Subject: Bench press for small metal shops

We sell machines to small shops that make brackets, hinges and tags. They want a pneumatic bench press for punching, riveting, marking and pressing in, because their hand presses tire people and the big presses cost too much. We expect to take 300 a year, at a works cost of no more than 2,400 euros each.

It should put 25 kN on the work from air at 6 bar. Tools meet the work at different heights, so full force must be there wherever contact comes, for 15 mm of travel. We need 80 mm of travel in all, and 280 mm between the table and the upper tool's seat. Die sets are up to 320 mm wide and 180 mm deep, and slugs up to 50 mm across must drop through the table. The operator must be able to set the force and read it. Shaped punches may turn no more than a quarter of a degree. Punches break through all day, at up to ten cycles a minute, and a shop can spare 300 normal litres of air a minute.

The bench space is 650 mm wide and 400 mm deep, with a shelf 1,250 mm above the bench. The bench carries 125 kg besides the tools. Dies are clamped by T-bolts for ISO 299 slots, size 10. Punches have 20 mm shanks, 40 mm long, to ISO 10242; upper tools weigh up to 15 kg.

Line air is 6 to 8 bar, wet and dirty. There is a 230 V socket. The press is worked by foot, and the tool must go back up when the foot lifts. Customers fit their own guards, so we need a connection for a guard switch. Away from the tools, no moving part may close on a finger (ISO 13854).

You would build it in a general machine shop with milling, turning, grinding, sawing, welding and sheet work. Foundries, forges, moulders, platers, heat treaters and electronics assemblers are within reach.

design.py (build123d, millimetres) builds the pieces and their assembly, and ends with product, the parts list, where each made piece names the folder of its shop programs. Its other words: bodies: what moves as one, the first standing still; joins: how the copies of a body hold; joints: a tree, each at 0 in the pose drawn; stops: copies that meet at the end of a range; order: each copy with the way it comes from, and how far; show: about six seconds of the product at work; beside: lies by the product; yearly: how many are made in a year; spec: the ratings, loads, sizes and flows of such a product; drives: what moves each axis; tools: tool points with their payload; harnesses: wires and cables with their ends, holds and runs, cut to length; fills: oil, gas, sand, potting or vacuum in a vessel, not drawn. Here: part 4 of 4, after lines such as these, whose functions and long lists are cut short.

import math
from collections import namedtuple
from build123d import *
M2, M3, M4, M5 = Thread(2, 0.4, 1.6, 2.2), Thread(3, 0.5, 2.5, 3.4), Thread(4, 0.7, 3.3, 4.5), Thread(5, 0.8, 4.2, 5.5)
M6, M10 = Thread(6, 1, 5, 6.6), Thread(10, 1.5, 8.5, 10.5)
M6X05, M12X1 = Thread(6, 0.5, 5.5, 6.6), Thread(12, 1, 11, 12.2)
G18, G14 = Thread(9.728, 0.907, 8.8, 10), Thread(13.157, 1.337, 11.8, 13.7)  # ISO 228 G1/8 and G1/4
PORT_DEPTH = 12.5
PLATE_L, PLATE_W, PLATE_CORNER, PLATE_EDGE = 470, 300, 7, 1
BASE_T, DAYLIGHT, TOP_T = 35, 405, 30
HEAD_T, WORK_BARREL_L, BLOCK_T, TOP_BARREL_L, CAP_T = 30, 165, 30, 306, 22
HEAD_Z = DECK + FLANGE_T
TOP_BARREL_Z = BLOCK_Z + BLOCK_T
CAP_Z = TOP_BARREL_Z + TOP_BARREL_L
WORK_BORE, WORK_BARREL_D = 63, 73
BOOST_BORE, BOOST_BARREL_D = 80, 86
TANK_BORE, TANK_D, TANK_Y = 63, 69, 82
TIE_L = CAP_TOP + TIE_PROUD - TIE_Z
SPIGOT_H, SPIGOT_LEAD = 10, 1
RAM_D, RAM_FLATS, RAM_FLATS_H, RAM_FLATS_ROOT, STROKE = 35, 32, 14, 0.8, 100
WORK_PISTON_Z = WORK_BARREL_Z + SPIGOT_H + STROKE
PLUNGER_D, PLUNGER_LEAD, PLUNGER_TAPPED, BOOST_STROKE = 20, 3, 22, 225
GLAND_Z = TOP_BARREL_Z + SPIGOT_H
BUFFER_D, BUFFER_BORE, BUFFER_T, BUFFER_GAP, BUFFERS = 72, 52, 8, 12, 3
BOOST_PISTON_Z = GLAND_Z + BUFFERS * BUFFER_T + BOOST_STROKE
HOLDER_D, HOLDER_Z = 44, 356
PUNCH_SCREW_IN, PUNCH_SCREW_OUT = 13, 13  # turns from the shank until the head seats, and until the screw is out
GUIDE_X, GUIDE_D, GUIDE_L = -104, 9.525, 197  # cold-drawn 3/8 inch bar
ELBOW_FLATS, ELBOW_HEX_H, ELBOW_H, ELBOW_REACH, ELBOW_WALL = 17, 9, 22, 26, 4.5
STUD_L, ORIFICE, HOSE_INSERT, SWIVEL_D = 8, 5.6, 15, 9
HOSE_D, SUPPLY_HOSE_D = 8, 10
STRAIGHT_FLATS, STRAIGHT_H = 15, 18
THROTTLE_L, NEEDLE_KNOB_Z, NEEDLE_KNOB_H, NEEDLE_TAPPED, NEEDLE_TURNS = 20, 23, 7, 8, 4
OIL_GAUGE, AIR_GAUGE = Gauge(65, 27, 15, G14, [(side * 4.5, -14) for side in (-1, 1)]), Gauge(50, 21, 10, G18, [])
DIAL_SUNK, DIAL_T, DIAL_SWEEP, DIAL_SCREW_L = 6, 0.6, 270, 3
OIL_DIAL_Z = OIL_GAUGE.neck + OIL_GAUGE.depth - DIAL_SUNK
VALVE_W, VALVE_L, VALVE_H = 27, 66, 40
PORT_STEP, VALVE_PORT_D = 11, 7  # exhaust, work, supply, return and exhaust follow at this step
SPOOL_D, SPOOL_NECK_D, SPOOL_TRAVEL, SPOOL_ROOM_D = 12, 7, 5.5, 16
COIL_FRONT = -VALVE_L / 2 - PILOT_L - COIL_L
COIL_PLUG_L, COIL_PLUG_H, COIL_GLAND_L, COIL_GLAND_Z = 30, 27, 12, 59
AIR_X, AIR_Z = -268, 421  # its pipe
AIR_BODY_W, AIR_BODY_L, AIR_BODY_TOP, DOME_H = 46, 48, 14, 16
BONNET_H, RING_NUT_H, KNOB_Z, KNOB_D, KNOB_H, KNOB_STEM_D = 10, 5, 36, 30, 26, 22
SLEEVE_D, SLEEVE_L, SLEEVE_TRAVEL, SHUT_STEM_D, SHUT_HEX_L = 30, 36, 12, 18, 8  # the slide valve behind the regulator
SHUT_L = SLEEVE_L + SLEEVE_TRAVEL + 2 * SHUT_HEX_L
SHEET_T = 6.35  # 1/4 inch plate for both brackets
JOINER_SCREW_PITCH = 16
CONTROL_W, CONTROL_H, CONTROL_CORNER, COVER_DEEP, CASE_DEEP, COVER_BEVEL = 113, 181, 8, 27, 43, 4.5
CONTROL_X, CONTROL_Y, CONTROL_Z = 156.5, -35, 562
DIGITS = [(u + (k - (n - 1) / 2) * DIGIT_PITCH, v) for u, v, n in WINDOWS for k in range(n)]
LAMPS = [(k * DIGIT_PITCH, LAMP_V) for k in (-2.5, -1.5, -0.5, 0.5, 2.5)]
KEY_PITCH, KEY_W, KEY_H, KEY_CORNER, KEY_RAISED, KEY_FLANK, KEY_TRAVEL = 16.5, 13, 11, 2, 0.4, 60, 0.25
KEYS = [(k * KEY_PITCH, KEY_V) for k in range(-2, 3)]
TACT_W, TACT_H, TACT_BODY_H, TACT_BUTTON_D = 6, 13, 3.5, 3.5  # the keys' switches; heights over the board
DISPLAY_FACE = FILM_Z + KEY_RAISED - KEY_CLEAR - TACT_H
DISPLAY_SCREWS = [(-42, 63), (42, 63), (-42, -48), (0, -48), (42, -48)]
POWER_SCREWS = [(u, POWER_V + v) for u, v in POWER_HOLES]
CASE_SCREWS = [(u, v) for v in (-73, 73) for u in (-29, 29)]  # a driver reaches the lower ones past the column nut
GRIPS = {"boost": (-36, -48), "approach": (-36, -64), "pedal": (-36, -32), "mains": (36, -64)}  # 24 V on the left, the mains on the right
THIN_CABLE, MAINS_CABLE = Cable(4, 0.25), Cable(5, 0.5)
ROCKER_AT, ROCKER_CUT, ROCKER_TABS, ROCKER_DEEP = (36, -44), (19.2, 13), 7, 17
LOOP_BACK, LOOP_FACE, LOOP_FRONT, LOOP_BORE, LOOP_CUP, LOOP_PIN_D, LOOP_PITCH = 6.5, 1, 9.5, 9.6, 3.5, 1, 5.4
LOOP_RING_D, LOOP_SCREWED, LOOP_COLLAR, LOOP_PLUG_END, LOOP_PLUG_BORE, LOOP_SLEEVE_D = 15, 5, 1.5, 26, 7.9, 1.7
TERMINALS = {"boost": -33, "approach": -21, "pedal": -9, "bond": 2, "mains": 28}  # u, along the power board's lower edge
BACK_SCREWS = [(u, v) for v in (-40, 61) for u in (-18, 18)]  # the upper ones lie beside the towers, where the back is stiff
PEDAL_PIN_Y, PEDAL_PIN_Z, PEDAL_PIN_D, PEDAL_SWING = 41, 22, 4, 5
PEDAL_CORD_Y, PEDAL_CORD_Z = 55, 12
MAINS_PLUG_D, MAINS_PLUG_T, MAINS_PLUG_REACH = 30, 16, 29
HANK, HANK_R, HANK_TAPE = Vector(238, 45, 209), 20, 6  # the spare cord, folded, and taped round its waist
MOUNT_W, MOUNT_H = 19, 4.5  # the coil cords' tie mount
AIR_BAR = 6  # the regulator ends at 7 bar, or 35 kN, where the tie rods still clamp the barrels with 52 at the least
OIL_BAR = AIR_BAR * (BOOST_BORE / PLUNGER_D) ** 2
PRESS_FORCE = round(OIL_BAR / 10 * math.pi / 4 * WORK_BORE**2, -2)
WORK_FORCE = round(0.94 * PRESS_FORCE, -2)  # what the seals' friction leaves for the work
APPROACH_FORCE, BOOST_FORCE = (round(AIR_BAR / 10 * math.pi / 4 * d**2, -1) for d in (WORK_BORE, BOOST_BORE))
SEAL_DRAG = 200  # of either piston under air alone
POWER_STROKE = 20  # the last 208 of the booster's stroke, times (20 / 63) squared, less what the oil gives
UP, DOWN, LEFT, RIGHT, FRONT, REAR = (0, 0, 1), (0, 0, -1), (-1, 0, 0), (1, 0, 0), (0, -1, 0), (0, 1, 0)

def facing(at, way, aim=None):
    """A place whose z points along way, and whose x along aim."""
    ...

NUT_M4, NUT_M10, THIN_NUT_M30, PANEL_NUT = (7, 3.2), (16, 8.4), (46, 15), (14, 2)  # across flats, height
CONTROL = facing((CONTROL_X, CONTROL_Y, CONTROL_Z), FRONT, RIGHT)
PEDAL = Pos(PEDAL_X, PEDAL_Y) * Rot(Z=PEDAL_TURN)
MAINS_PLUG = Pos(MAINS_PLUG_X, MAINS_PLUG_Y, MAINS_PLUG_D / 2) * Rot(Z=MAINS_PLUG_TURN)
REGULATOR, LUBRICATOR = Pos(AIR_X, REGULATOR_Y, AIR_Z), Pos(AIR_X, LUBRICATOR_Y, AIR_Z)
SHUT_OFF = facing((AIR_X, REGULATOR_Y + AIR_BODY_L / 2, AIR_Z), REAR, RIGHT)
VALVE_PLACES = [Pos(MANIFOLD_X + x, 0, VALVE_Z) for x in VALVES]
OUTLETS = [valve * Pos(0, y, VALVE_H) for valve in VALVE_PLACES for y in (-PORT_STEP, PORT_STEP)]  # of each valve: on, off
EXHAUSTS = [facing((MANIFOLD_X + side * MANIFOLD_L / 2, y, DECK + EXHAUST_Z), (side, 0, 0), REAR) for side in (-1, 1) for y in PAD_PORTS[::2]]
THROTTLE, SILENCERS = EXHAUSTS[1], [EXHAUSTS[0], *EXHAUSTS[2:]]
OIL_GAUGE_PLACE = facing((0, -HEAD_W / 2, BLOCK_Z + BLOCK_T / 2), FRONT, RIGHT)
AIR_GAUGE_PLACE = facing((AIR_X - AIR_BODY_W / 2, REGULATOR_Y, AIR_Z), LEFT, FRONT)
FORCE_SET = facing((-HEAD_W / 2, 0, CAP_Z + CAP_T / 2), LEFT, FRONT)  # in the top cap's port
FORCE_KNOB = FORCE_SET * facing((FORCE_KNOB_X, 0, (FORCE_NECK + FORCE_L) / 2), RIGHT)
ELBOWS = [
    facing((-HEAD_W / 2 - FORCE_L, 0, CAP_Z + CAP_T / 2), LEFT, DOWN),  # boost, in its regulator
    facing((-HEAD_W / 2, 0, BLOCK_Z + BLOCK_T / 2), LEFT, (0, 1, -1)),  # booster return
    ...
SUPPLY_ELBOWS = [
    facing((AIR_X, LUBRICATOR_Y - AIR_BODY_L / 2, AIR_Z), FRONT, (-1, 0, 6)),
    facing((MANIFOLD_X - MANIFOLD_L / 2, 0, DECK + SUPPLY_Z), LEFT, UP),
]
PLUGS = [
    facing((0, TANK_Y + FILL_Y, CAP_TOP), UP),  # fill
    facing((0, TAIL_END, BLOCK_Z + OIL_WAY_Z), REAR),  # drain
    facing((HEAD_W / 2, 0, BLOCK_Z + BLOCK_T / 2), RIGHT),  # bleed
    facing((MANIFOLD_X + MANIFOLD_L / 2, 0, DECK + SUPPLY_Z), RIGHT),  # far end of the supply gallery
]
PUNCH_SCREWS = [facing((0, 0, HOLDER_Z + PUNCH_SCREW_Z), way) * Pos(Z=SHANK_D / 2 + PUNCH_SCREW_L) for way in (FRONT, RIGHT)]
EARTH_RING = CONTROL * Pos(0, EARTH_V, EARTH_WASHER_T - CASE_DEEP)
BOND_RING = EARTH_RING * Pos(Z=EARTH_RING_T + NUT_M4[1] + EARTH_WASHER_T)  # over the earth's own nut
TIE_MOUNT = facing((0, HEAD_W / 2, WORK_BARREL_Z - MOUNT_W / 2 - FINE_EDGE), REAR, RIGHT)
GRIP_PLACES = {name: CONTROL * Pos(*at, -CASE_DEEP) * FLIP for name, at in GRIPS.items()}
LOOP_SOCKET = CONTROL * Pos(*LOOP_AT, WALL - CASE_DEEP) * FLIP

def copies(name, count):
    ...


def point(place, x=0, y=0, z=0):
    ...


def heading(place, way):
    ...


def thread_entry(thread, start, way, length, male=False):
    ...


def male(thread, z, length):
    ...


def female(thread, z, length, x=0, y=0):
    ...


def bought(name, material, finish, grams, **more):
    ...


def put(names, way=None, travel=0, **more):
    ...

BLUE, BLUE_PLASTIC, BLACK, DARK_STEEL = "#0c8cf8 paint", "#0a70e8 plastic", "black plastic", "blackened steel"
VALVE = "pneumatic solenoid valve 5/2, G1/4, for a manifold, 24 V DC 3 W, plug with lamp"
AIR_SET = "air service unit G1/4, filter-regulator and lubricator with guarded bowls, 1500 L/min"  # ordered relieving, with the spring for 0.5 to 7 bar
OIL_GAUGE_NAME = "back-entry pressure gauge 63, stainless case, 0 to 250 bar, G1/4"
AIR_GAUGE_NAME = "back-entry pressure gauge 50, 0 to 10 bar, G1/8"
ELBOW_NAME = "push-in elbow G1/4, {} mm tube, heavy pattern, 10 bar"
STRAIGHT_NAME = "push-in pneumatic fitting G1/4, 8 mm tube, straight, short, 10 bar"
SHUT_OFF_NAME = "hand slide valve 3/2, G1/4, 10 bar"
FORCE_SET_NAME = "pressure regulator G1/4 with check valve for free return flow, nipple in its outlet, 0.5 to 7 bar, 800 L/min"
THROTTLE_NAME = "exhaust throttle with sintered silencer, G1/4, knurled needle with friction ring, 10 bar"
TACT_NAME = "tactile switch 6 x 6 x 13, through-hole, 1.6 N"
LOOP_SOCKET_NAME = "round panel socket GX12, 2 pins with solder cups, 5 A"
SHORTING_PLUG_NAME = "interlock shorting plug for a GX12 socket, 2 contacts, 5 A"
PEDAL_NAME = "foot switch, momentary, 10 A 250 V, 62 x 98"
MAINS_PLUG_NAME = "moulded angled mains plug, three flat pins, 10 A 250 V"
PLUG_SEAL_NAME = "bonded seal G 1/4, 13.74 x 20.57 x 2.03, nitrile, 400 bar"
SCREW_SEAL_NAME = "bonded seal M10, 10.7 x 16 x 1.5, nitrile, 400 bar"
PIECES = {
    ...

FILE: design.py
    "Oil gauge case": bought(OIL_GAUGE_NAME, "stainless steel 304", "chrome", 190, threads=[
        male(G14, -10, 10), *[thread_entry(M2, (x, y, OIL_DIAL_Z), DOWN, DIAL_SCREW_L + 1) for x, y in OIL_GAUGE.screws]]),
    "Oil gauge screw": bought(OIL_GAUGE_NAME, "steel", DARK_STEEL, 0.15, threads=[male(M2, -DIAL_SCREW_L, DIAL_SCREW_L)]),
    "Oil gauge dial": bought(OIL_GAUGE_NAME, "aluminium", "white paint", 4),
    "Oil gauge pointer": bought(OIL_GAUGE_NAME, "aluminium", "black paint", 0.2),
    "Oil gauge glass": bought(OIL_GAUGE_NAME, "PC", "clear", 4.4),
    "Air gauge case": bought(AIR_GAUGE_NAME, "mild steel S235", "black paint", 80, threads=[male(G18, -10, 10)]),
    "Air gauge dial": bought(AIR_GAUGE_NAME, "aluminium", "white paint", 2.3),
    "Air gauge pointer": bought(AIR_GAUGE_NAME, "aluminium", "#1c50a0 paint", 0.1),
    "Air gauge glass": bought(AIR_GAUGE_NAME, "PC", "clear", 2.6),
    "Valve body": bought(VALVE, "aluminium", "aluminium", 150, threads=[female(G14, VALVE_H - STUD_L - 2, STUD_L + 2, 0, y) for y in (-PORT_STEP, PORT_STEP)]),
    "Valve spool": bought(VALVE, "aluminium", "aluminium", 12),
    "Valve end cover": bought(VALVE, "pa6", "grey plastic", 9),
    "Valve solenoid": bought(VALVE, "pa6 over copper", BLACK, 110),
    "Coil plug": bought(VALVE, "PC", "clear #8a8a96", 18),
    "Coil lamp": bought(VALVE, "PC", "#7fe070 plastic", 0.1),
    "Regulator body": bought(AIR_SET, "aluminium A380", "#a9ab9f paint", 270, threads=[
        thread_entry(G14, (0, AIR_BODY_L / 2, 0), FRONT, 10), thread_entry(G18, (-AIR_BODY_W / 2, 0, 0), RIGHT, 11)]),
    "Lubricator body": bought(AIR_SET, "aluminium A380", "#a9ab9f paint", 200, threads=[thread_entry(G14, (0, -AIR_BODY_L / 2, 0), REAR, PORT_DEPTH)]),
    "Air set joiner": bought(AIR_SET, "aluminium A380", "#a9ab9f paint", 50, threads=[
        thread_entry(M5, (-PLATE_L / 2 - SHEET_T - AIR_X, 0, side * JOINER_SCREW_PITCH / 2), LEFT, 12) for side in (-1, 1)]),
    "Regulator ring": bought(AIR_SET, "pom", BLUE_PLASTIC, 3),
    "Regulator knob": bought(AIR_SET, "pom", BLUE_PLASTIC, 12),
    "Sight dome": bought(AIR_SET, "PC", "clear", 3),
    "Drip adjuster": bought(AIR_SET, "brass", "brass", 3),
    "Bowl": bought(AIR_SET, "PC", "clear #404448", 40),
    "Bowl guard": bought(AIR_SET, "pa6", "#8d9099 plastic", 25),
    "Guard latch": bought(AIR_SET, "pom", BLUE_PLASTIC, 1.5),
    "Filter element": bought(AIR_SET, "sintered bronze", "bronze", 20),
    "Drain cock": bought(AIR_SET, "brass", "nickel", 10),
    "Oil pick-up": bought(AIR_SET, "pa6", "white plastic", 0.7),

    "Digit": bought("seven-segment LED digit 0.56 inch, red, common cathode", "epoxy", "#8a1018 plastic", 2),
    "Lamp": bought("red LED 3 mm on a spacer, 2 V 10 mA", "epoxy", "#401014 plastic", 0.3),
    "Key switch": bought(TACT_NAME, "pa6", BLACK, 0.25),
    "Key switch button": bought(TACT_NAME, "pom", "grey plastic", 0.09),
    "Mains switch": {"bought": "SWITCH rocker", "finish": BLACK},
    "Loop socket": bought(LOOP_SOCKET_NAME, "zinc", "nickel", 5, threads=[male(M12X1, 0, LOOP_FRONT)]),
    "Loop socket insert": bought(LOOP_SOCKET_NAME, "bakelite", BLACK, 0.7),
    "Loop socket pins": bought(LOOP_SOCKET_NAME, "brass", "nickel", 0.2),
    "Loop socket nut": bought("panel nut M12 x 1, 14 x 2", "brass", "nickel", 0.9, threads=[female(M12X1, 0, PANEL_NUT[1])]),
    "Shorting plug": bought(SHORTING_PLUG_NAME, "zinc", "nickel", 9),
    "Shorting plug ring": bought(SHORTING_PLUG_NAME, "zinc", "nickel", 4, threads=[female(M12X1, LOOP_FRONT - LOOP_SCREWED, LOOP_SCREWED + LOOP_COLLAR)]),
    "Shorting plug insert": bought(SHORTING_PLUG_NAME, "bakelite", BLACK, 0.6),
    "Shorting plug link": bought(SHORTING_PLUG_NAME, "brass", "nickel", 0.4),
    "Cord grip": bought("strain relief bushing, hole 10 x 9, round cord 4", "pa6", BLACK, 1),
    "Mains cord grip": bought("strain relief bushing, hole 10 x 9, round cord 5", "pa6", BLACK, 0.95),
    "Tie mount": bought("self-adhesive cable tie mount 19 x 19", "pa6", BLACK, 0.7),
    "Pedal base": bought(PEDAL_NAME, "abs", BLACK, 85),
    "Pedal treadle": bought(PEDAL_NAME, "abs", BLACK, 20),
    "Pedal tread": bought(PEDAL_NAME, "rubber", "#8fa2c0 plastic", 5),
    "Pedal plate": bought(PEDAL_NAME, "aluminium", "aluminium", 0.6),
    "Mains plug": bought(MAINS_PLUG_NAME, "pvc", BLACK, 18),
    "Plug pin": bought(MAINS_PLUG_NAME, "brass", "nickel", 1.3),
}

RAM_SEALS = ["Ram O-ring-1", *copies("Working piston seal", 2), "Working wear band-1"]
BOOSTER_SEALS = [*copies("Booster piston seal", 2), "Booster wear band-1"]
VALVE_NAMES = ("boost valve", "approach valve")

BODIES = {
    "frame": ["Base-1"],
    "ram": ["Ram-1", "Working piston-1", *RAM_SEALS, "Guide arm-1", "Arm set screw-1", "Guide rod-1", "Guide rod screw-1", "Tool holder-1"],
    "booster": ["Plunger-1", "Booster piston-1", *BOOSTER_SEALS, "Bumper-1", "Plunger screw seal-1", "Plunger screw seal lip-1", "Plunger screw-1"],
    **{name: [f"Valve spool-{k}"] for k, name in enumerate(VALVE_NAMES, 1)},
    **{f"punch screw {k}": [f"Punch screw-{k}"] for k in (1, 2)},
    **{f"key {k}": [f"Key switch button-{k}"] for k in range(1, len(KEYS) + 1)},  # the film that gives with it is drawn still
    "pedal": ["Pedal treadle-1", "Pedal tread-1", "Pedal plate-1"],
    "regulator": ["Regulator knob-1"],
    "force regulator": ["Force knob-1"],
    "shut-off": ["Shut-off sleeve-1"],
    "throttle": ["Throttle needle-1"],
    "oil pointer": ["Oil gauge pointer-1"],
    "air pointer": ["Air gauge pointer-1"],
}


def joint(name, kind, at, axis, span, on="frame", **more):
    return {"name": name, "type": kind, "on": on, "moves": name, "at": list(at), "axis": list(axis), "range": list(span), **more}


# The elbows' swivels, the drip adjuster, the drain cock and the mains rocker are drawn fixed
JOINTS = [
    joint("ram", "slide", (0, 0, HEAD_Z), DOWN, (0, STROKE)),
    joint("booster", "slide", (0, 0, GLAND_Z), DOWN, (0, BOOST_STROKE)),
    *[joint(name, "slide", point(place, z=VALVE_H / 2), REAR, (0, SPOOL_TRAVEL)) for name, place in zip(VALVE_NAMES, VALVE_PLACES)],
    *[joint(f"punch screw {k}", "screw", point(place), heading(place, UP), (-PUNCH_SCREW_IN * 360, PUNCH_SCREW_OUT * 360), on="ram", pitch=M6.pitch, comes_out=True)
      for k, place in enumerate(PUNCH_SCREWS, 1)],
    *[joint(f"key {k}", "slide", point(CONTROL, u, v, DISPLAY_FACE + TACT_BODY_H), REAR, (0, KEY_TRAVEL), holds_by="hand") for k, (u, v) in enumerate(KEYS, 1)],  # keys and pedal spring back as sold
    joint("pedal", "hinge", point(PEDAL, 0, PEDAL_PIN_Y, PEDAL_PIN_Z), heading(PEDAL, RIGHT), (0, PEDAL_SWING), holds_by="hand"),
    joint("regulator", "hinge", point(REGULATOR, z=KNOB_Z), UP, (-720, 720), holds_by=["Regulator knob-1", "Regulator body-1"]),
    joint("force regulator", "hinge", point(FORCE_KNOB), heading(FORCE_KNOB, UP), (-720, 720), holds_by=["Force knob-1", "Force regulator-1"]),
    joint("shut-off", "slide", point(SHUT_OFF, z=SHUT_HEX_L), heading(SHUT_OFF, DOWN), (0, SLEEVE_TRAVEL), holds_by=["Shut-off sleeve-1", "Shut-off stem-1"]),
    joint("throttle", "screw", point(THROTTLE, z=THROTTLE_L), heading(THROTTLE, UP), (-NEEDLE_TURNS * 360, NEEDLE_TURNS * 360), pitch=M6X05.pitch, holds_by=["Throttle needle-1", "Throttle body-1"]),
    joint("oil pointer", "hinge", point(OIL_GAUGE_PLACE, z=OIL_DIAL_Z), REAR, (0, DIAL_SWEEP), holds_by="load"),
    joint("air pointer", "hinge", point(AIR_GAUGE_PLACE, z=AIR_GAUGE.neck + AIR_GAUGE.depth - DIAL_SUNK), RIGHT, (0, DIAL_SWEEP), holds_by="load"),
]

STOPS = [
    {"joint": "ram", "at": 0, "between": ["Working piston-1", "Middle block-1"]},
    {"joint": "ram", "at": STROKE, "between": ["Working piston-1", "Front head-1"]},
    {"joint": "booster", "at": 0, "between": ["Bumper-1", "Top cap-1"]},
    {"joint": "booster", "at": BOOST_STROKE, "between": ["Booster piston-1", f"Buffer-{BUFFERS}"]},
    {"joint": "pedal", "at": PEDAL_SWING, "between": ["Pedal treadle-1", "Pedal base-1"]},
]

BUFFER_COPIES = copies("Buffer", BUFFERS)
GRIP_COPIES = [*copies("Cord grip", len(GRIPS) - 1), "Mains cord grip-1"]
WINDOW_COPIES = ["Count window-1", "Mode window-1", "Time window-1", "Lamp window-1"]
DISPLAY_PARTS = [*copies("Digit", len(DIGITS)), *copies("Lamp", len(LAMPS)), *copies("Key switch", len(KEYS))]
JOINS = [
    ["Guide rod bush-1", "Top plate-1", "press"],
    ["Earth stud-1", "Controller stand-1", "press"],
    ["Tie mount-1", "Front head-1", "glue"],
    *[[f"{name} gauge glass-1", f"{name} gauge case-1", "crimp"] for name in ("Oil", "Air")],  # under the bezel
    ["Loop socket insert-1", "Loop socket-1", "crimp"],
    ["Rating plate-1", "Top plate-1", "glue"],
    ["Bumper-1", "Booster piston-1", "glue"],
    *[[name, under, "glue"] for name, under in zip(BUFFER_COPIES, ["Middle block-1", *BUFFER_COPIES])],
    *[[name, "Controller cover-1", "glue"] for name in [*WINDOW_COPIES, "Face film-1"]],
    *[[name, "Display board-1", "solder"] for name in DISPLAY_PARTS],
    *[[name, "Controller case-1", "snap"] for name in [*GRIP_COPIES, "Mains switch-1"]],
]


def unit(name, k=1):
    """Copy k of each piece of a bought unit."""
    return [f"{piece}-{k}" for piece, entry in PIECES.items() if entry.get("bought") == name]

# Blanking shakes the press: all threads are locked with anaerobic compound, but for the punch screws, the tie rods' nuts, the plugs and those in the controller.
# Push-in fittings bring their sealing rings; gauges, the booster's regulator, shut-off and coupler plug are set in thread sealant, so that the dials can stand upright and the knob can face the front.
# The ram goes through its seal in a fitting sleeve, which covers the thread and the flats.
CYLINDER_STEPS = [
    put("Flange-1"),
    {"group": "guide", "steps": [put("Guide bush-1"), put("Rod seal-1", DOWN, 30), put("Wiper-1", DOWN, 20), put("Bush O-ring-1", UP, 20)]},
    put("@guide", UP, 50),
    {"group": "front head", "steps": [put("Front head-1"), put("Barrel O-ring-1", UP, 20)]},
    put("@front head", UP, 30),
    put("Working barrel-1", UP, 30),
    {"group": "ram", "steps": [
        put("Working piston-1"), put("Ram O-ring-1", DOWN, 20), put("Working wear band-1", UP, 40),
        put("Working piston seal-1", DOWN, 20), put("Working piston seal-2", UP, 20), put("Ram-1", DOWN, 60)]},
    put("@ram", UP, 290),
    {"group": "middle block", "steps": [
        put("Middle block-1"), put("Backup ring-1", DOWN, 30), put("Plunger seal-1", DOWN, 30), put("Seal retainer-1", DOWN, 20),
        {"group": "gland", "steps": [
            put("Plunger gland-1"), put("Plunger seal-2", DOWN, 20), put("Plunger seal-3", UP, 20),
            put("Gland washer-1", UP, 20), put("Circlip-1", UP, 20), put("Gland O-ring-1", DOWN, 25)]},
        put("@gland", UP, 30), *[put(name, UP, 30) for name in BUFFER_COPIES],
        put("Barrel O-ring-2", DOWN, 20), put(["Barrel O-ring-3", "Booster O-ring-1"], UP, 40)]},
    put("@middle block", UP, 30),
    put("Booster barrel-1", UP, 50),
    {"group": "booster", "steps": [
        put("Booster piston-1"), put("Booster wear band-1", UP, 40), put("Booster piston seal-1", DOWN, 20), put("Booster piston seal-2", UP, 20),
        put("Bumper-1", UP, 10), put("Plunger-1", DOWN, 30), put(unit(SCREW_SEAL_NAME), UP, 30), put("Plunger screw-1", UP, 50)]},
    put("@booster", UP, 330),
    {"group": "top cap", "steps": [put("Top cap-1"), put("Booster O-ring-2", DOWN, 20)]},
    put("@top cap", UP, 30),
    put(copies("Tie rod", 4), UP, TIE_L),
    *[put(copies(name, 4), UP, 40) for name in ("Tie rod washer", "Lock washer", "Tie rod nut", "Dome nut")],  # the nuts are tightened crosswise to 35 N m
    {"group": "stay", "steps": [put("Stay rod-1"), put("Baffle nut-2", DOWN, 50), put("Baffle-1", DOWN, 40), put("Baffle nut-1", DOWN, 40)]},
    put("@stay", UP, 30),
    put("Reservoir barrel-1", UP, 380),
    {"group": "reservoir cap", "steps": [put("Reservoir cap-1"), put("Cap O-ring-1", UP, 20), put("Barrel O-ring-4", DOWN, 20)]},
    put("@reservoir cap", UP, 80), put("Stay nut-1", UP, 110),
    *[put(names, heading(place, UP), 30) for k, place in enumerate(PLUGS[:3], 1) for names in (unit(PLUG_SEAL_NAME, k), f"Screw plug-{k}")],
    put(unit(FORCE_SET_NAME), LEFT, 30),
    *[put(unit(ELBOW_NAME.format(HOSE_D), k), heading(place, UP), 40) for k, place in enumerate(ELBOWS, 1)],
]

VALVE_STEPS = [
    put("Manifold-1"), put(copies("Valve gasket", 2), UP, 10), put(unit(VALVE, 1), UP, 20), put(unit(VALVE, 2), UP, 80),
    put(copies("Valve screw", 4), UP, 80),
    *[put(unit(STRAIGHT_NAME, k), UP, 40) for k in range(1, len(OUTLETS) + 1)],
    put(unit(PLUG_SEAL_NAME, 4), RIGHT, 10), put("Screw plug-4", RIGHT, 20), put(unit(ELBOW_NAME.format(SUPPLY_HOSE_D), 2), LEFT, 20),
    put("Silencer-1", LEFT, 50), put(unit(THROTTLE_NAME), LEFT, 50), put(["Silencer-2", "Silencer-3"], RIGHT, 20),
]

AIR_SET_STEPS = [
    put([*unit(AIR_SET), "Bowl-2", "Bowl guard-2", "Guard latch-2"]), put(unit(AIR_GAUGE_NAME), LEFT, 30),
    put(unit(SHUT_OFF_NAME), REAR, 30), put("Coupler plug-1", REAR, 30),
    put(unit(ELBOW_NAME.format(SUPPLY_HOSE_D)), FRONT, 30),
]

CASE_STEPS = [
    put("Controller stand-1"), put("Earth stud-1", REAR, 40),
    put("Controller case-1", FRONT, 20), put(copies("Case screw", len(BACK_SCREWS)), FRONT, 60), put("Toothed washer-1", FRONT, 60), put("Mains switch-1", REAR, 30),
    put(unit(LOOP_SOCKET_NAME), FRONT, 70), put("Loop socket nut-1", REAR, 20), put(unit(SHORTING_PLUG_NAME), REAR, 20),
    put("Power board-1", FRONT, 50), put(copies("Power board screw", len(POWER_SCREWS)), FRONT, 50),
]

COVER_STEPS = [
    put("Controller cover-1"), put(WINDOW_COPIES, FRONT, 10), put("Face film-1", FRONT, 10),
    {"group": "display board", "steps": [
        put("Display board-1"), put([*copies("Digit", len(DIGITS)), *copies("Lamp", len(LAMPS))], FRONT, 20),
        *[put(unit(TACT_NAME, k), FRONT, 20) for k in range(1, len(KEYS) + 1)]]},
    put("@display board", REAR, 40), put(copies("Display board screw", len(DISPLAY_SCREWS)), REAR, 40),
]

ORDER = [
    put("Base-1"), put(copies("Column", 4), UP, 20), put(copies("Column screw", 4), DOWN, 70),
    {"group": "top plate", "steps": [put("Top plate-1"), put("Guide rod bush-1", UP, 30), put("Rating plate-1", UP, 10)]},
    put("@top plate", UP, 80), put(copies("Column washer", 4), UP, 40), put(copies("Column nut", 4), UP, 40),
    {"group": "cylinder", "steps": CYLINDER_STEPS},
    put("@cylinder", UP, 120), put(copies("Flange screw", 4), UP, 60), put([*unit(OIL_GAUGE_NAME), "Oil gauge screw-2"], FRONT, 50),
    {"group": "guide arm", "steps": [put("Guide arm-1"), put("Guide rod-1", UP, 10), put("Guide rod screw-1", DOWN, 20)]},
    put("@guide arm", DOWN, GUIDE_L), put("Tool holder-1", DOWN, 40), put("Arm set screw-1", REAR, 20),
    put("Punch screw-1", FRONT, 30), put("Punch screw-2", RIGHT, 30),
    {"group": "valves", "steps": VALVE_STEPS},
    put("@valves", UP, 150), put(copies("Manifold screw", 4), UP, 90),
    put("Air set hanger-1", LEFT, 10), put(copies("Hanger washer", 2), LEFT, 10), put(copies("Hanger screw", 2), LEFT, 20),
    {"group": "air set", "steps": AIR_SET_STEPS},
    put("@air set", LEFT, 40), put(copies("Joiner screw", 2), path=[[70, 0, 0], [0, -PLATE_W, 0]]),
    {"group": "case", "steps": CASE_STEPS},
    put("@case", UP, 40), put(copies("Stand screw", 2), UP, 30), put("Tie mount-1", REAR, 20),
    put(unit(PEDAL_NAME), UP, 40), put(["Mains plug-1", *copies("Plug pin", 3)], UP, 40),
    put(GRIP_COPIES, REAR, 20), put("Earth nut-1", FRONT, 50), put("Toothed washer-2", FRONT, 50), put("Earth nut-2", FRONT, 50),
    {"group": "cover", "steps": COVER_STEPS},
    put("@cover", path=[[0, -20, 0], [0, 0, CONTROL_H + 10]]), put(copies("Cover screw", len(CASE_SCREWS)), path=[[0, 80, 0], [0, 0, CONTROL_H]]),
]

# Supplies and loads
#   Air, 6 bar: coupler, shut-off, filter-regulator, lubricator, 10 mm hose, manifold, both valves.
#     Boost valve: on through the booster's own regulator to the top cap, off to the middle block. Approach valve: on to the reservoir, off to the front head.
#     The air from under the booster piston leaves by the throttle, which sets how fast the force builds. The shut-off stands shut, and the press is vented.
#   Mains, 230 V 0.05 A: plug, 3 x 0.5 cord, rocker switch, 1 A fuse and 24 V module on the power board; earth on the stand's stud, to which 0 V is bonded.
#   24 V, 0.28 A: through the stop loop, out and back by the socket on the case's back, and on through the pedal and its 2 x 0.25 cord, to relays and valves.
#     The user's guard switch or emergency stop takes the shorting plug's place. When the loop opens or the foot lifts, the valves drop and the ram returns.
#     No relay bridges the pedal, since the tool would then go on down without the foot; a single fault can still let it.
#   24 V, 0.125 A a coil: a relay on the power board and a 2 x 0.25 cord for each valve.
#   5 V, 0.15 A: from the power board to the display board, whose microcontroller reads pedal, stop loop and keys and times the relays; any key stops a stroke.
MAINS_AMPS, LOOP_AMPS, COIL_AMPS, DISPLAY_AMPS = 0.05, 0.28, 0.125, 0.15
LINK = {"+5V": "red", "GND": "black", "START_IN": "white", "APPROACH_ON": "yellow", "BOOST_ON": "orange", "LOOP_IN": "grey"}
LOOP = {"+24V": "red", "ENABLE": "violet"}
HOSE_TIE, HOSE_TIE_L = Vector(-181, 0, 703), 12
SIGHT_TUBE_L = 310
JACKET_IN = 12  # a cord's jacket ends this far inside the case


def end(on, by, at, out, **more):
    return {"on": on, "by": by, "at": list(at), "out": list(out), **more}


def elbow_end(on, place):
    return end(on, "fitting", point(place, ELBOW_REACH - HOSE_INSERT, 0, ELBOW_H), heading(place, RIGHT))


def through(*places):
    return [[round(c, 1) for c in place] for place in places]


def hank(r, lower, loops, upper):
    """The holds and runs of a cord that is folded in figures of eight; its strands pass the waist r from the middle.
    lower and upper are a length and a way; each loop is its length, its reach from the waist and the side on which it ends."""
    holds, runs = {}, []
    for k in range(len(loops) + 1):
        strand = HANK + Vector(r, 0).rotate(Axis.Z, 360 * k / (len(loops) + 1))
        holds |= {f"{edge} {k}": {"at": point(Pos(strand), z=side * HANK_TAPE / 2), "along": list(UP)} for edge, side in (("under", -1), ("over", 1))}
        runs.append({"via": [f"under {k}", HANK_TAPE, f"over {k}"], "cover": "tape"})
    ways = [["far", lower[0], *through(*lower[1]), "under 0"], [f"over {len(loops)}", upper[0], *through(*upper[1]), "grip"]]
    for k, (length, reach, side) in enumerate(loops):
        centre, edge = facing(HANK + reach, Vector(reach).cross(Vector(side)), reach), "under" if k % 2 else "over"
        ways.append([f"{edge} {k}", length, *through(*[point(centre * Rot(Z=turn), HANK_R) for turn in range(-110, 111, 55)]), f"{edge} {k + 1}"])
    return holds, [*runs, *[{"via": way, "dressed": True} for way in ways]]


def cord(name, title, cable, far_end, holds, runs, cores, amps, tail):
    """A cord from its far end through its grip to its terminal; tail is the length of its cores inside the case."""
    place, k = GRIP_PLACES[name], list(GRIPS).index(name)
    return {
        "name": title, "after": GRIP_COPIES[k],
        "ends": {"far": far_end, "jacket": {"by": "strip", "at": point(place, z=-JACKET_IN), "along": list(FRONT)},
                 "terminal": {"board": "Power board-1", "ref": f"J{k + 1}", "out": list(DOWN)}},
        "holds": {**holds, "grip": {"by": GRIP_COPIES[k], "at": point(place), "along": list(FRONT)}},
        "runs": [*runs, ["grip", JACKET_IN, "jacket"], ["jacket", tail, "terminal"]],
        "cables": [{"kind": f"{len(cores)}x{cable.mm2} black PVC cord", "d": cable.d, "from": "far", "to": "jacket",
                    "cores": [[net, str(pin), str(pin), colour, amps] for pin, (net, colour) in enumerate(cores, 1)]}],
        "wires": [[net, f"jacket.{pin}", f"terminal.{pin}", f"{cable.mm2} mm2 {colour}", amps] for pin, (net, colour) in enumerate(cores, 1)],
    }


def coil_cord(k, name, to_tie, to_grip, tail):
    """Tied behind the front head, clear of the guide rod; to_tie and to_grip are a length and a way."""
    gland = end(f"Coil plug-{k}", "lead", point(VALVE_PLACES[k - 1], 0, COIL_FRONT + COIL_PLUG_L, COIL_GLAND_Z), REAR)
    tie = {"tie": "Tie mount-1", "at": point(TIE_MOUNT, y=(k - 1.5) * THIN_CABLE.d, z=MOUNT_H + THIN_CABLE.d / 2), "along": list(RIGHT)}
    run = ["far", to_tie[0], *through(*to_tie[1]), "tie", to_grip[0], *through(*to_grip[1]), "grip"]
    return cord(name, f"{name.capitalize()} coil cord", THIN_CABLE, gland, {"tie": tie}, [run], [(name.upper(), "brown"), ("GND", "blue")], COIL_AMPS, tail)


def pedal_cord():
    pedal = end("Pedal base-1", "lead", point(PEDAL, 0, PEDAL_CORD_Y, PEDAL_CORD_Z), heading(PEDAL, REAR))
    lower = 308, [(300, -24, 26), (332, -10, 42), (346, 14, 52), (322, 32, 66), (296, 28, 90), (274, 22, 140)]
    loops = [(145, (-15, 4, 36), (1, 7, 0)), (152, (4, -10, -42), (-7, 3, 0)), (152, (-4, 2, 44), (3, 7, 0)), (149, (13, 10, -40), (-7, 3, 0)),
             (143, (-17, 8, 37), (1, 7, 0)), (169, (17, 12, -45), (-7, 3, 0)), (139, (-3, 4, 38), (3, 7, 0)), (155, (6, -12, -45), (-7, 3, 0))]
    upper = 445, [(243, 34, 275), (256, 25, 312), (241, 30, 397), (243, 34, 470), (224, 42, 506), (180, 47, 524), (135, 41, 530)]
    return cord("pedal", "Pedal cord", THIN_CABLE, pedal, *hank(7.5, lower, loops, upper), [("ENABLE", "brown"), ("START", "blue")], LOOP_AMPS, 45)


def mains_cord():
    """Its live core runs over the rocker switch, and its earth core to the stud.
    Live and neutral are shrunk together at their terminal, so that either holds the other if it comes loose."""
    plug = end("Mains plug-1", "mould", point(MAINS_PLUG, -MAINS_PLUG_REACH), heading(MAINS_PLUG, LEFT))
    lower = 341, [(324, -105, 12), (330, -50, 20), (332, -20, 58), (335, 5, 117), (315, 20, 139), (272, 36, 163)]
    loops = [(149, (-7, -2, 43), (1, 7, 0)), (147, (10, -4, -43), (-7, 3, 0)), (146, (-12, 8, 40), (1, 7, 0)), (158, (13, 4, -46), (-7, 3, 0))]
    upper = 345, [(243, 45, 283), (240, 45, 390), (243, 50, 466), (224, 52, 492), (198, 38, 497)]
    harness = cord("mains", "Mains cord", MAINS_CABLE, plug, *hank(3.5, lower, loops, upper), [("L", "brown"), ("N", "blue"), ("PE", "green-yellow")], MAINS_AMPS, 0)
    for name, side in (("switch in", 1), ("switch out", -1)):
        harness["ends"][name] = end("Mains switch-1", "spade 4.8", point(CONTROL * Pos(*ROCKER_AT), side * ROCKER_TABS / 2, 0, ROCKER_DEEP - CASE_DEEP), FRONT)
    harness["ends"]["earth"] = end("Earth stud-1", "ring M4", point(EARTH_RING), UP, row=list(FRONT))
    harness["holds"]["pair"] = {"at": [CONTROL_X + TERMINALS["mains"], -11.6, 532], "along": list(UP)}
    harness["runs"][-1:] = [
        {"via": ["jacket", 45, "switch in"], "cover": "sleeve"}, ["jacket", 42, "pair"], ["switch out", 35, "pair"], {"via": ["pair", 14, "terminal"], "cover": "shrink"},
        ["jacket", 85, *through((186, -24, 498), (170, -20, 514), (159, -2, 522)), "earth"]]
    harness["wires"] = [
        ["L", "jacket.1", "switch in.1", "0.5 mm2 brown", MAINS_AMPS], ["L_SW", "switch out.1", "terminal.2", "0.5 mm2 brown", MAINS_AMPS],
        ["N", "jacket.2", "terminal.1", "0.5 mm2 blue", MAINS_AMPS], ["PE", "jacket.3", "earth.1", "0.5 mm2 green-yellow"]]
    return harness


# Each hose from its elbow to the tie, with its length, and its length from the tie to its valve
HOSES = [
    (320, [(-123, 0, 972), (-136, -2, 904), (-153, -4, 841), (-169, -5, 780)], 155),
    (306, [(-74, 42, 666), (-82, 62, 660), (-95, 84, 665), (-112, 96, 682), (-131, 96, 701), (-155, 80, 726), (-183, 45, 743)], 155),
    (463, [(-55, 80, 1072), (-85, 74, 1052), (-116, 68, 1019), (-142, 60, 971), (-163, 50, 912), (-176, 37, 845), (-180, 22, 779)], 159),
    (343, [(-76, 14, 561), (-85, 26, 590), (-99, 42, 618), (-117, 64, 651), (-135, 78, 678), (-160, 72, 712), (-192, 40, 737)], 159),
]

HARNESSES = [
    {"name": "Cylinder hoses", "after": "Manifold screw-1",
     "ends": {**{f"port {k}": elbow_end(f"Elbow-{k}", place) for k, place in enumerate(ELBOWS[:len(HOSES)], 1)},
              **{f"outlet {k}": end(f"Straight fitting-{k}", "fitting", point(place, z=STRAIGHT_H - HOSE_INSERT), UP) for k, place in enumerate(OUTLETS, 1)}},
     "holds": {name: {"at": list(HOSE_TIE + (0, 0, side * HOSE_TIE_L / 2)), "along": list(UP)} for name, side in (("above", 1), ("below", -1))},
     "runs": [*[[f"port {k}", length, *through(*way), "above"] for k, (length, way, _) in enumerate(HOSES, 1)],
              {"via": ["above", HOSE_TIE_L, "below"], "cover": "white ties"},
              *[["below", length, f"outlet {k}"] for k, (_, _, length) in enumerate(HOSES, 1)]],
     "cables": [{"kind": "blue PU hose 8x5", "d": HOSE_D, "from": f"outlet {k}", "to": f"port {k}"} for k in range(1, len(HOSES) + 1)]},
    {"name": "Sight tube", "after": "Elbow-6",  # shows the oil's level in the reservoir
     "ends": {name: elbow_end(f"Elbow-{k + 1}", ELBOWS[k]) for k, name in enumerate(("foot", "top"), len(HOSES))},
     "runs": [["foot", SIGHT_TUBE_L, "top"]],
     "cables": [{"kind": "clear PU hose 8x5", "d": HOSE_D, "from": "foot", "to": "top"}]},
    {"name": "Supply hose", "after": "Joiner screw-1",
     "ends": {name: elbow_end(f"Supply elbow-{k + 1}", SUPPLY_ELBOWS[k]) for k, name in enumerate(("lubricator", "manifold"))},
     "runs": [["lubricator", 426, *through((-279, -98, 487), (-282, -95, 551), (-281, -84, 613), (-265, -48, 646), (-240, -10, 601), (-230, 0, 542)), "manifold"]],
     "cables": [{"kind": "blue PU hose 10x6.5", "d": SUPPLY_HOSE_D, "from": "lubricator", "to": "manifold"}]},
    coil_cord(1, "boost", (249, [(-162, -31, 550), (-135, -26, 547), (-124, 2, 546), (-112, 34, 540), (-73, 55, 530)]), (165, [(82, 58, 526), (114, 42, 517)]), 45),
    coil_cord(2, "approach", (237, [(-136, -27, 557), (-120, -4, 554), (-110, 28, 544), (-73, 50, 526)]), (170, [(82, 56, 520), (114, 44, 504)]), 65),
    pedal_cord(),
    mains_cord(),
    {"name": "Stop loop", "after": "Power board screw-1",
     "ends": {"socket": end("Loop socket insert-1", "solder", point(LOOP_SOCKET, z=-LOOP_BACK - LOOP_CUP), FRONT, row=list(RIGHT), pitch=LOOP_PITCH),
              "header": {"board": "Power board-1", "ref": "J6"}},
     "runs": [["socket", 60, "header"]],
     "wires": [[net, f"header.{pin}", f"socket.{pin}", f"AWG24 {colour}", LOOP_AMPS] for pin, (net, colour) in enumerate(LOOP.items(), 1)]},
    {"name": "Earth bond", "after": "Toothed washer-2",
     "ends": {"pad": {"board": "Power board-1", "ref": "J7"}, "stud": end("Earth stud-1", "ring M4", point(BOND_RING), UP, row=list(FRONT))},
     "runs": [["pad", 70, "stud"]],
     "wires": [["GND", "pad.1", "stud.1", "0.5 mm2 green-yellow"]]},
    {"name": "Display link", "after": "Earth nut-2",
     "ends": {"power": {"board": "Power board-1", "ref": "J5"}, "display": {"board": "Display board-1", "ref": "J1"}},
     "runs": [["power", 130, *through((126, -33, 612), (112, -33, 594), (120, -29, 576), (142, -27, 568)), "display"]],
     "wires": [[net, f"power.{pin}", f"display.{pin}", f"AWG26 {colour}", DISPLAY_AMPS] for pin, (net, colour) in enumerate(LINK.items(), 1)]},
]


def flow(of, bar, inlet, outlet, name=None, opens=0, shuts=0):
    valve = {"open": {name: opens}, "shut": {name: shuts}} if name else {}
    return {"of": of, "bar": bar, "in": list(inlet), "out": list(outlet), **valve}


def in_elbow(place):
    return point(place, ORIFICE, 0, ELBOW_H)


IN_TANK = (0, TANK_Y + TANK_BORE / 4, TOP_BARREL_Z + TOP_BARREL_L / 2)
FLOWS = [
    flow("air", AIR_BAR, point(SHUT_OFF, z=SHUT_L + STUD_L), in_elbow(SUPPLY_ELBOWS[0]), "shut-off", SLEEVE_TRAVEL, 0),
    *[flow("air", AIR_BAR, in_elbow(SUPPLY_ELBOWS[1]), point(OUTLETS[2 * k + way]), name, *positions)
      for k, name in enumerate(VALVE_NAMES) for way, positions in enumerate([(SPOOL_TRAVEL, 0), (0, SPOOL_TRAVEL)])],
    *[flow("air", AIR_BAR, point(OUTLETS[2 * k + way]), point(EXHAUSTS[2 * k + way], z=-STUD_L), name, *positions)
      for k, name in enumerate(VALVE_NAMES) for way, positions in enumerate([(0, SPOOL_TRAVEL), (SPOOL_TRAVEL, 0)])],
    flow("air", AIR_BAR, in_elbow(ELBOWS[0]), (0, 0, CAP_Z - SPIGOT_H - 2)),
    flow("air", AIR_BAR, in_elbow(ELBOWS[1]), (0, BOOST_BORE / 3, BOOST_PISTON_Z - BOOST_STROKE / 2)),
    flow("air", AIR_BAR, in_elbow(ELBOWS[2]), IN_TANK),
    flow("air", AIR_BAR, in_elbow(ELBOWS[3]), (0, (RAM_D + WORK_BORE) / 4, WORK_PISTON_Z - STROKE / 2)),
    flow("mineral oil", AIR_BAR, IN_TANK, in_elbow(ELBOWS[4])),
    flow("air", AIR_BAR, IN_TANK, in_elbow(ELBOWS[5])),
    flow("mineral oil", OIL_BAR, (0, 0, WORK_PISTON_Z), IN_TANK, "booster", 0, BOOST_STROKE / 2),
]

product = {
    "name": "Four-column air-over-oil bench press, 3 t",
    "yearly": 300,
    "pieces": PIECES,
    "bodies": BODIES,
    "joins": JOINS,
    "joints": JOINTS,
    "stops": STOPS,
    "drives": [
        # The ram is rated as it approaches; it returns with 1.3 kN. It has its peak in the power stroke only, at a tenth of the booster's speed.
        # With the air off only the seals' friction holds the ram, and a heavy die creeps down against the oil's choke: tools are changed with the ram down or on a block.
        {"joint": "ram", "by": ["Front head-1", "Working piston-1"], "rated": APPROACH_FORCE, "peak": PRESS_FORCE, "speed": 150, "brake": False},
        {"joint": "booster", "by": ["Top cap-1", "Booster piston-1"], "rated": BOOST_FORCE, "peak": BOOST_FORCE, "speed": 300, "brake": False},
        # A coil only opens its pilot, and the air shifts the spool
        *[{"joint": name, "by": [f"Valve solenoid-{k}", f"Valve spool-{k}"], "rated": 60, "peak": 60, "speed": 110, "brake": False} for k, name in enumerate(VALVE_NAMES, 1)],
    ],
    "tools": [{"on": "Tool holder-1", "at": [0, 0, HOLDER_Z], "payload_kg": 15}],  # the upper die
    "order": ORDER,
    "harnesses": HARNESSES,
    "beside": [*unit(PEDAL_NAME), "Mains plug-1", *copies("Plug pin", 3)],
    "fills": [{"in": "Reservoir barrel-1", "of": "mineral oil", "litres": 0.55}],  # ISO VG 46; the ram's pocket and the drillings hold 0.1 more
    "show": [
        {"move": {"shut-off": SLEEVE_TRAVEL}, "seconds": 0.3},
        {"move": {"air pointer": DIAL_SWEEP * AIR_BAR / 10, "regulator": -180}, "seconds": 0.6},
        {"move": {"pedal": PEDAL_SWING, "approach valve": SPOOL_TRAVEL}, "seconds": 0.3},
        {"move": {"ram": STROKE - POWER_STROKE}, "seconds": 1},
        {"move": {"boost valve": SPOOL_TRAVEL}, "seconds": 0.2},
        {"move": {"booster": BOOST_STROKE, "ram": STROKE, "oil pointer": DIAL_SWEEP * OIL_BAR / 250}, "seconds": 1.4},
        {"move": {"pedal": 0, "approach valve": 0, "boost valve": 0}, "seconds": 0.4},
        {"move": {"booster": 0, "ram": STROKE - POWER_STROKE, "oil pointer": 0}, "seconds": 1.2},
        {"move": {"ram": 0}, "seconds": 1},
    ],
    "spec": {
        "grams": 105000,
        "size": [None, None, 1090],
        "volts": 230,
        "watts": 12,
        "mates": [
            ["Base-1", "T-slot 10"],
            *[[name, "G1/4 port", point(place), list(LEFT)] for name, place in (("Top cap-1", FORCE_SET), ("Middle block-1", ELBOWS[1]), ("Front head-1", ELBOWS[3]))],
            ["Reservoir cap-1", "G1/4 port", point(PLUGS[0]), list(UP)],
            ["Stay nut-1", "G1/4 port", point(ELBOWS[2]), list(UP)],
            ["Manifold-1", "G1/4 port", point(SUPPLY_ELBOWS[1]), list(LEFT)],
        ],
        "work": [
            {"drive": "ram", "by": "fluid", "out": "ram", "travel": STROKE, "newtons": APPROACH_FORCE - SEAL_DRAG, "rated": APPROACH_FORCE},  # on the reservoir's oil
            {"drive": "ram", "by": "fluid", "out": "ram", "travel": POWER_STROKE, "newtons": WORK_FORCE, "rated": PRESS_FORCE},  # on the oil that the plunger traps
        ],
        "loads": [
            {"in": "Working barrel-1", "bar": OIL_BAR}, {"in": "Booster barrel-1", "bar": AIR_BAR}, {"in": "Reservoir barrel-1", "bar": AIR_BAR},
            # These two act together, and close their loop through the columns
            {"on": "Base-1", "newtons": PRESS_FORCE, "way": list(DOWN), "at": [0, 0, BASE_T]},
            {"on": "Tool holder-1", "newtons": PRESS_FORCE, "way": list(UP), "at": [0, 0, HOLDER_Z]},
        ],
        "flows": FLOWS,
    },
}
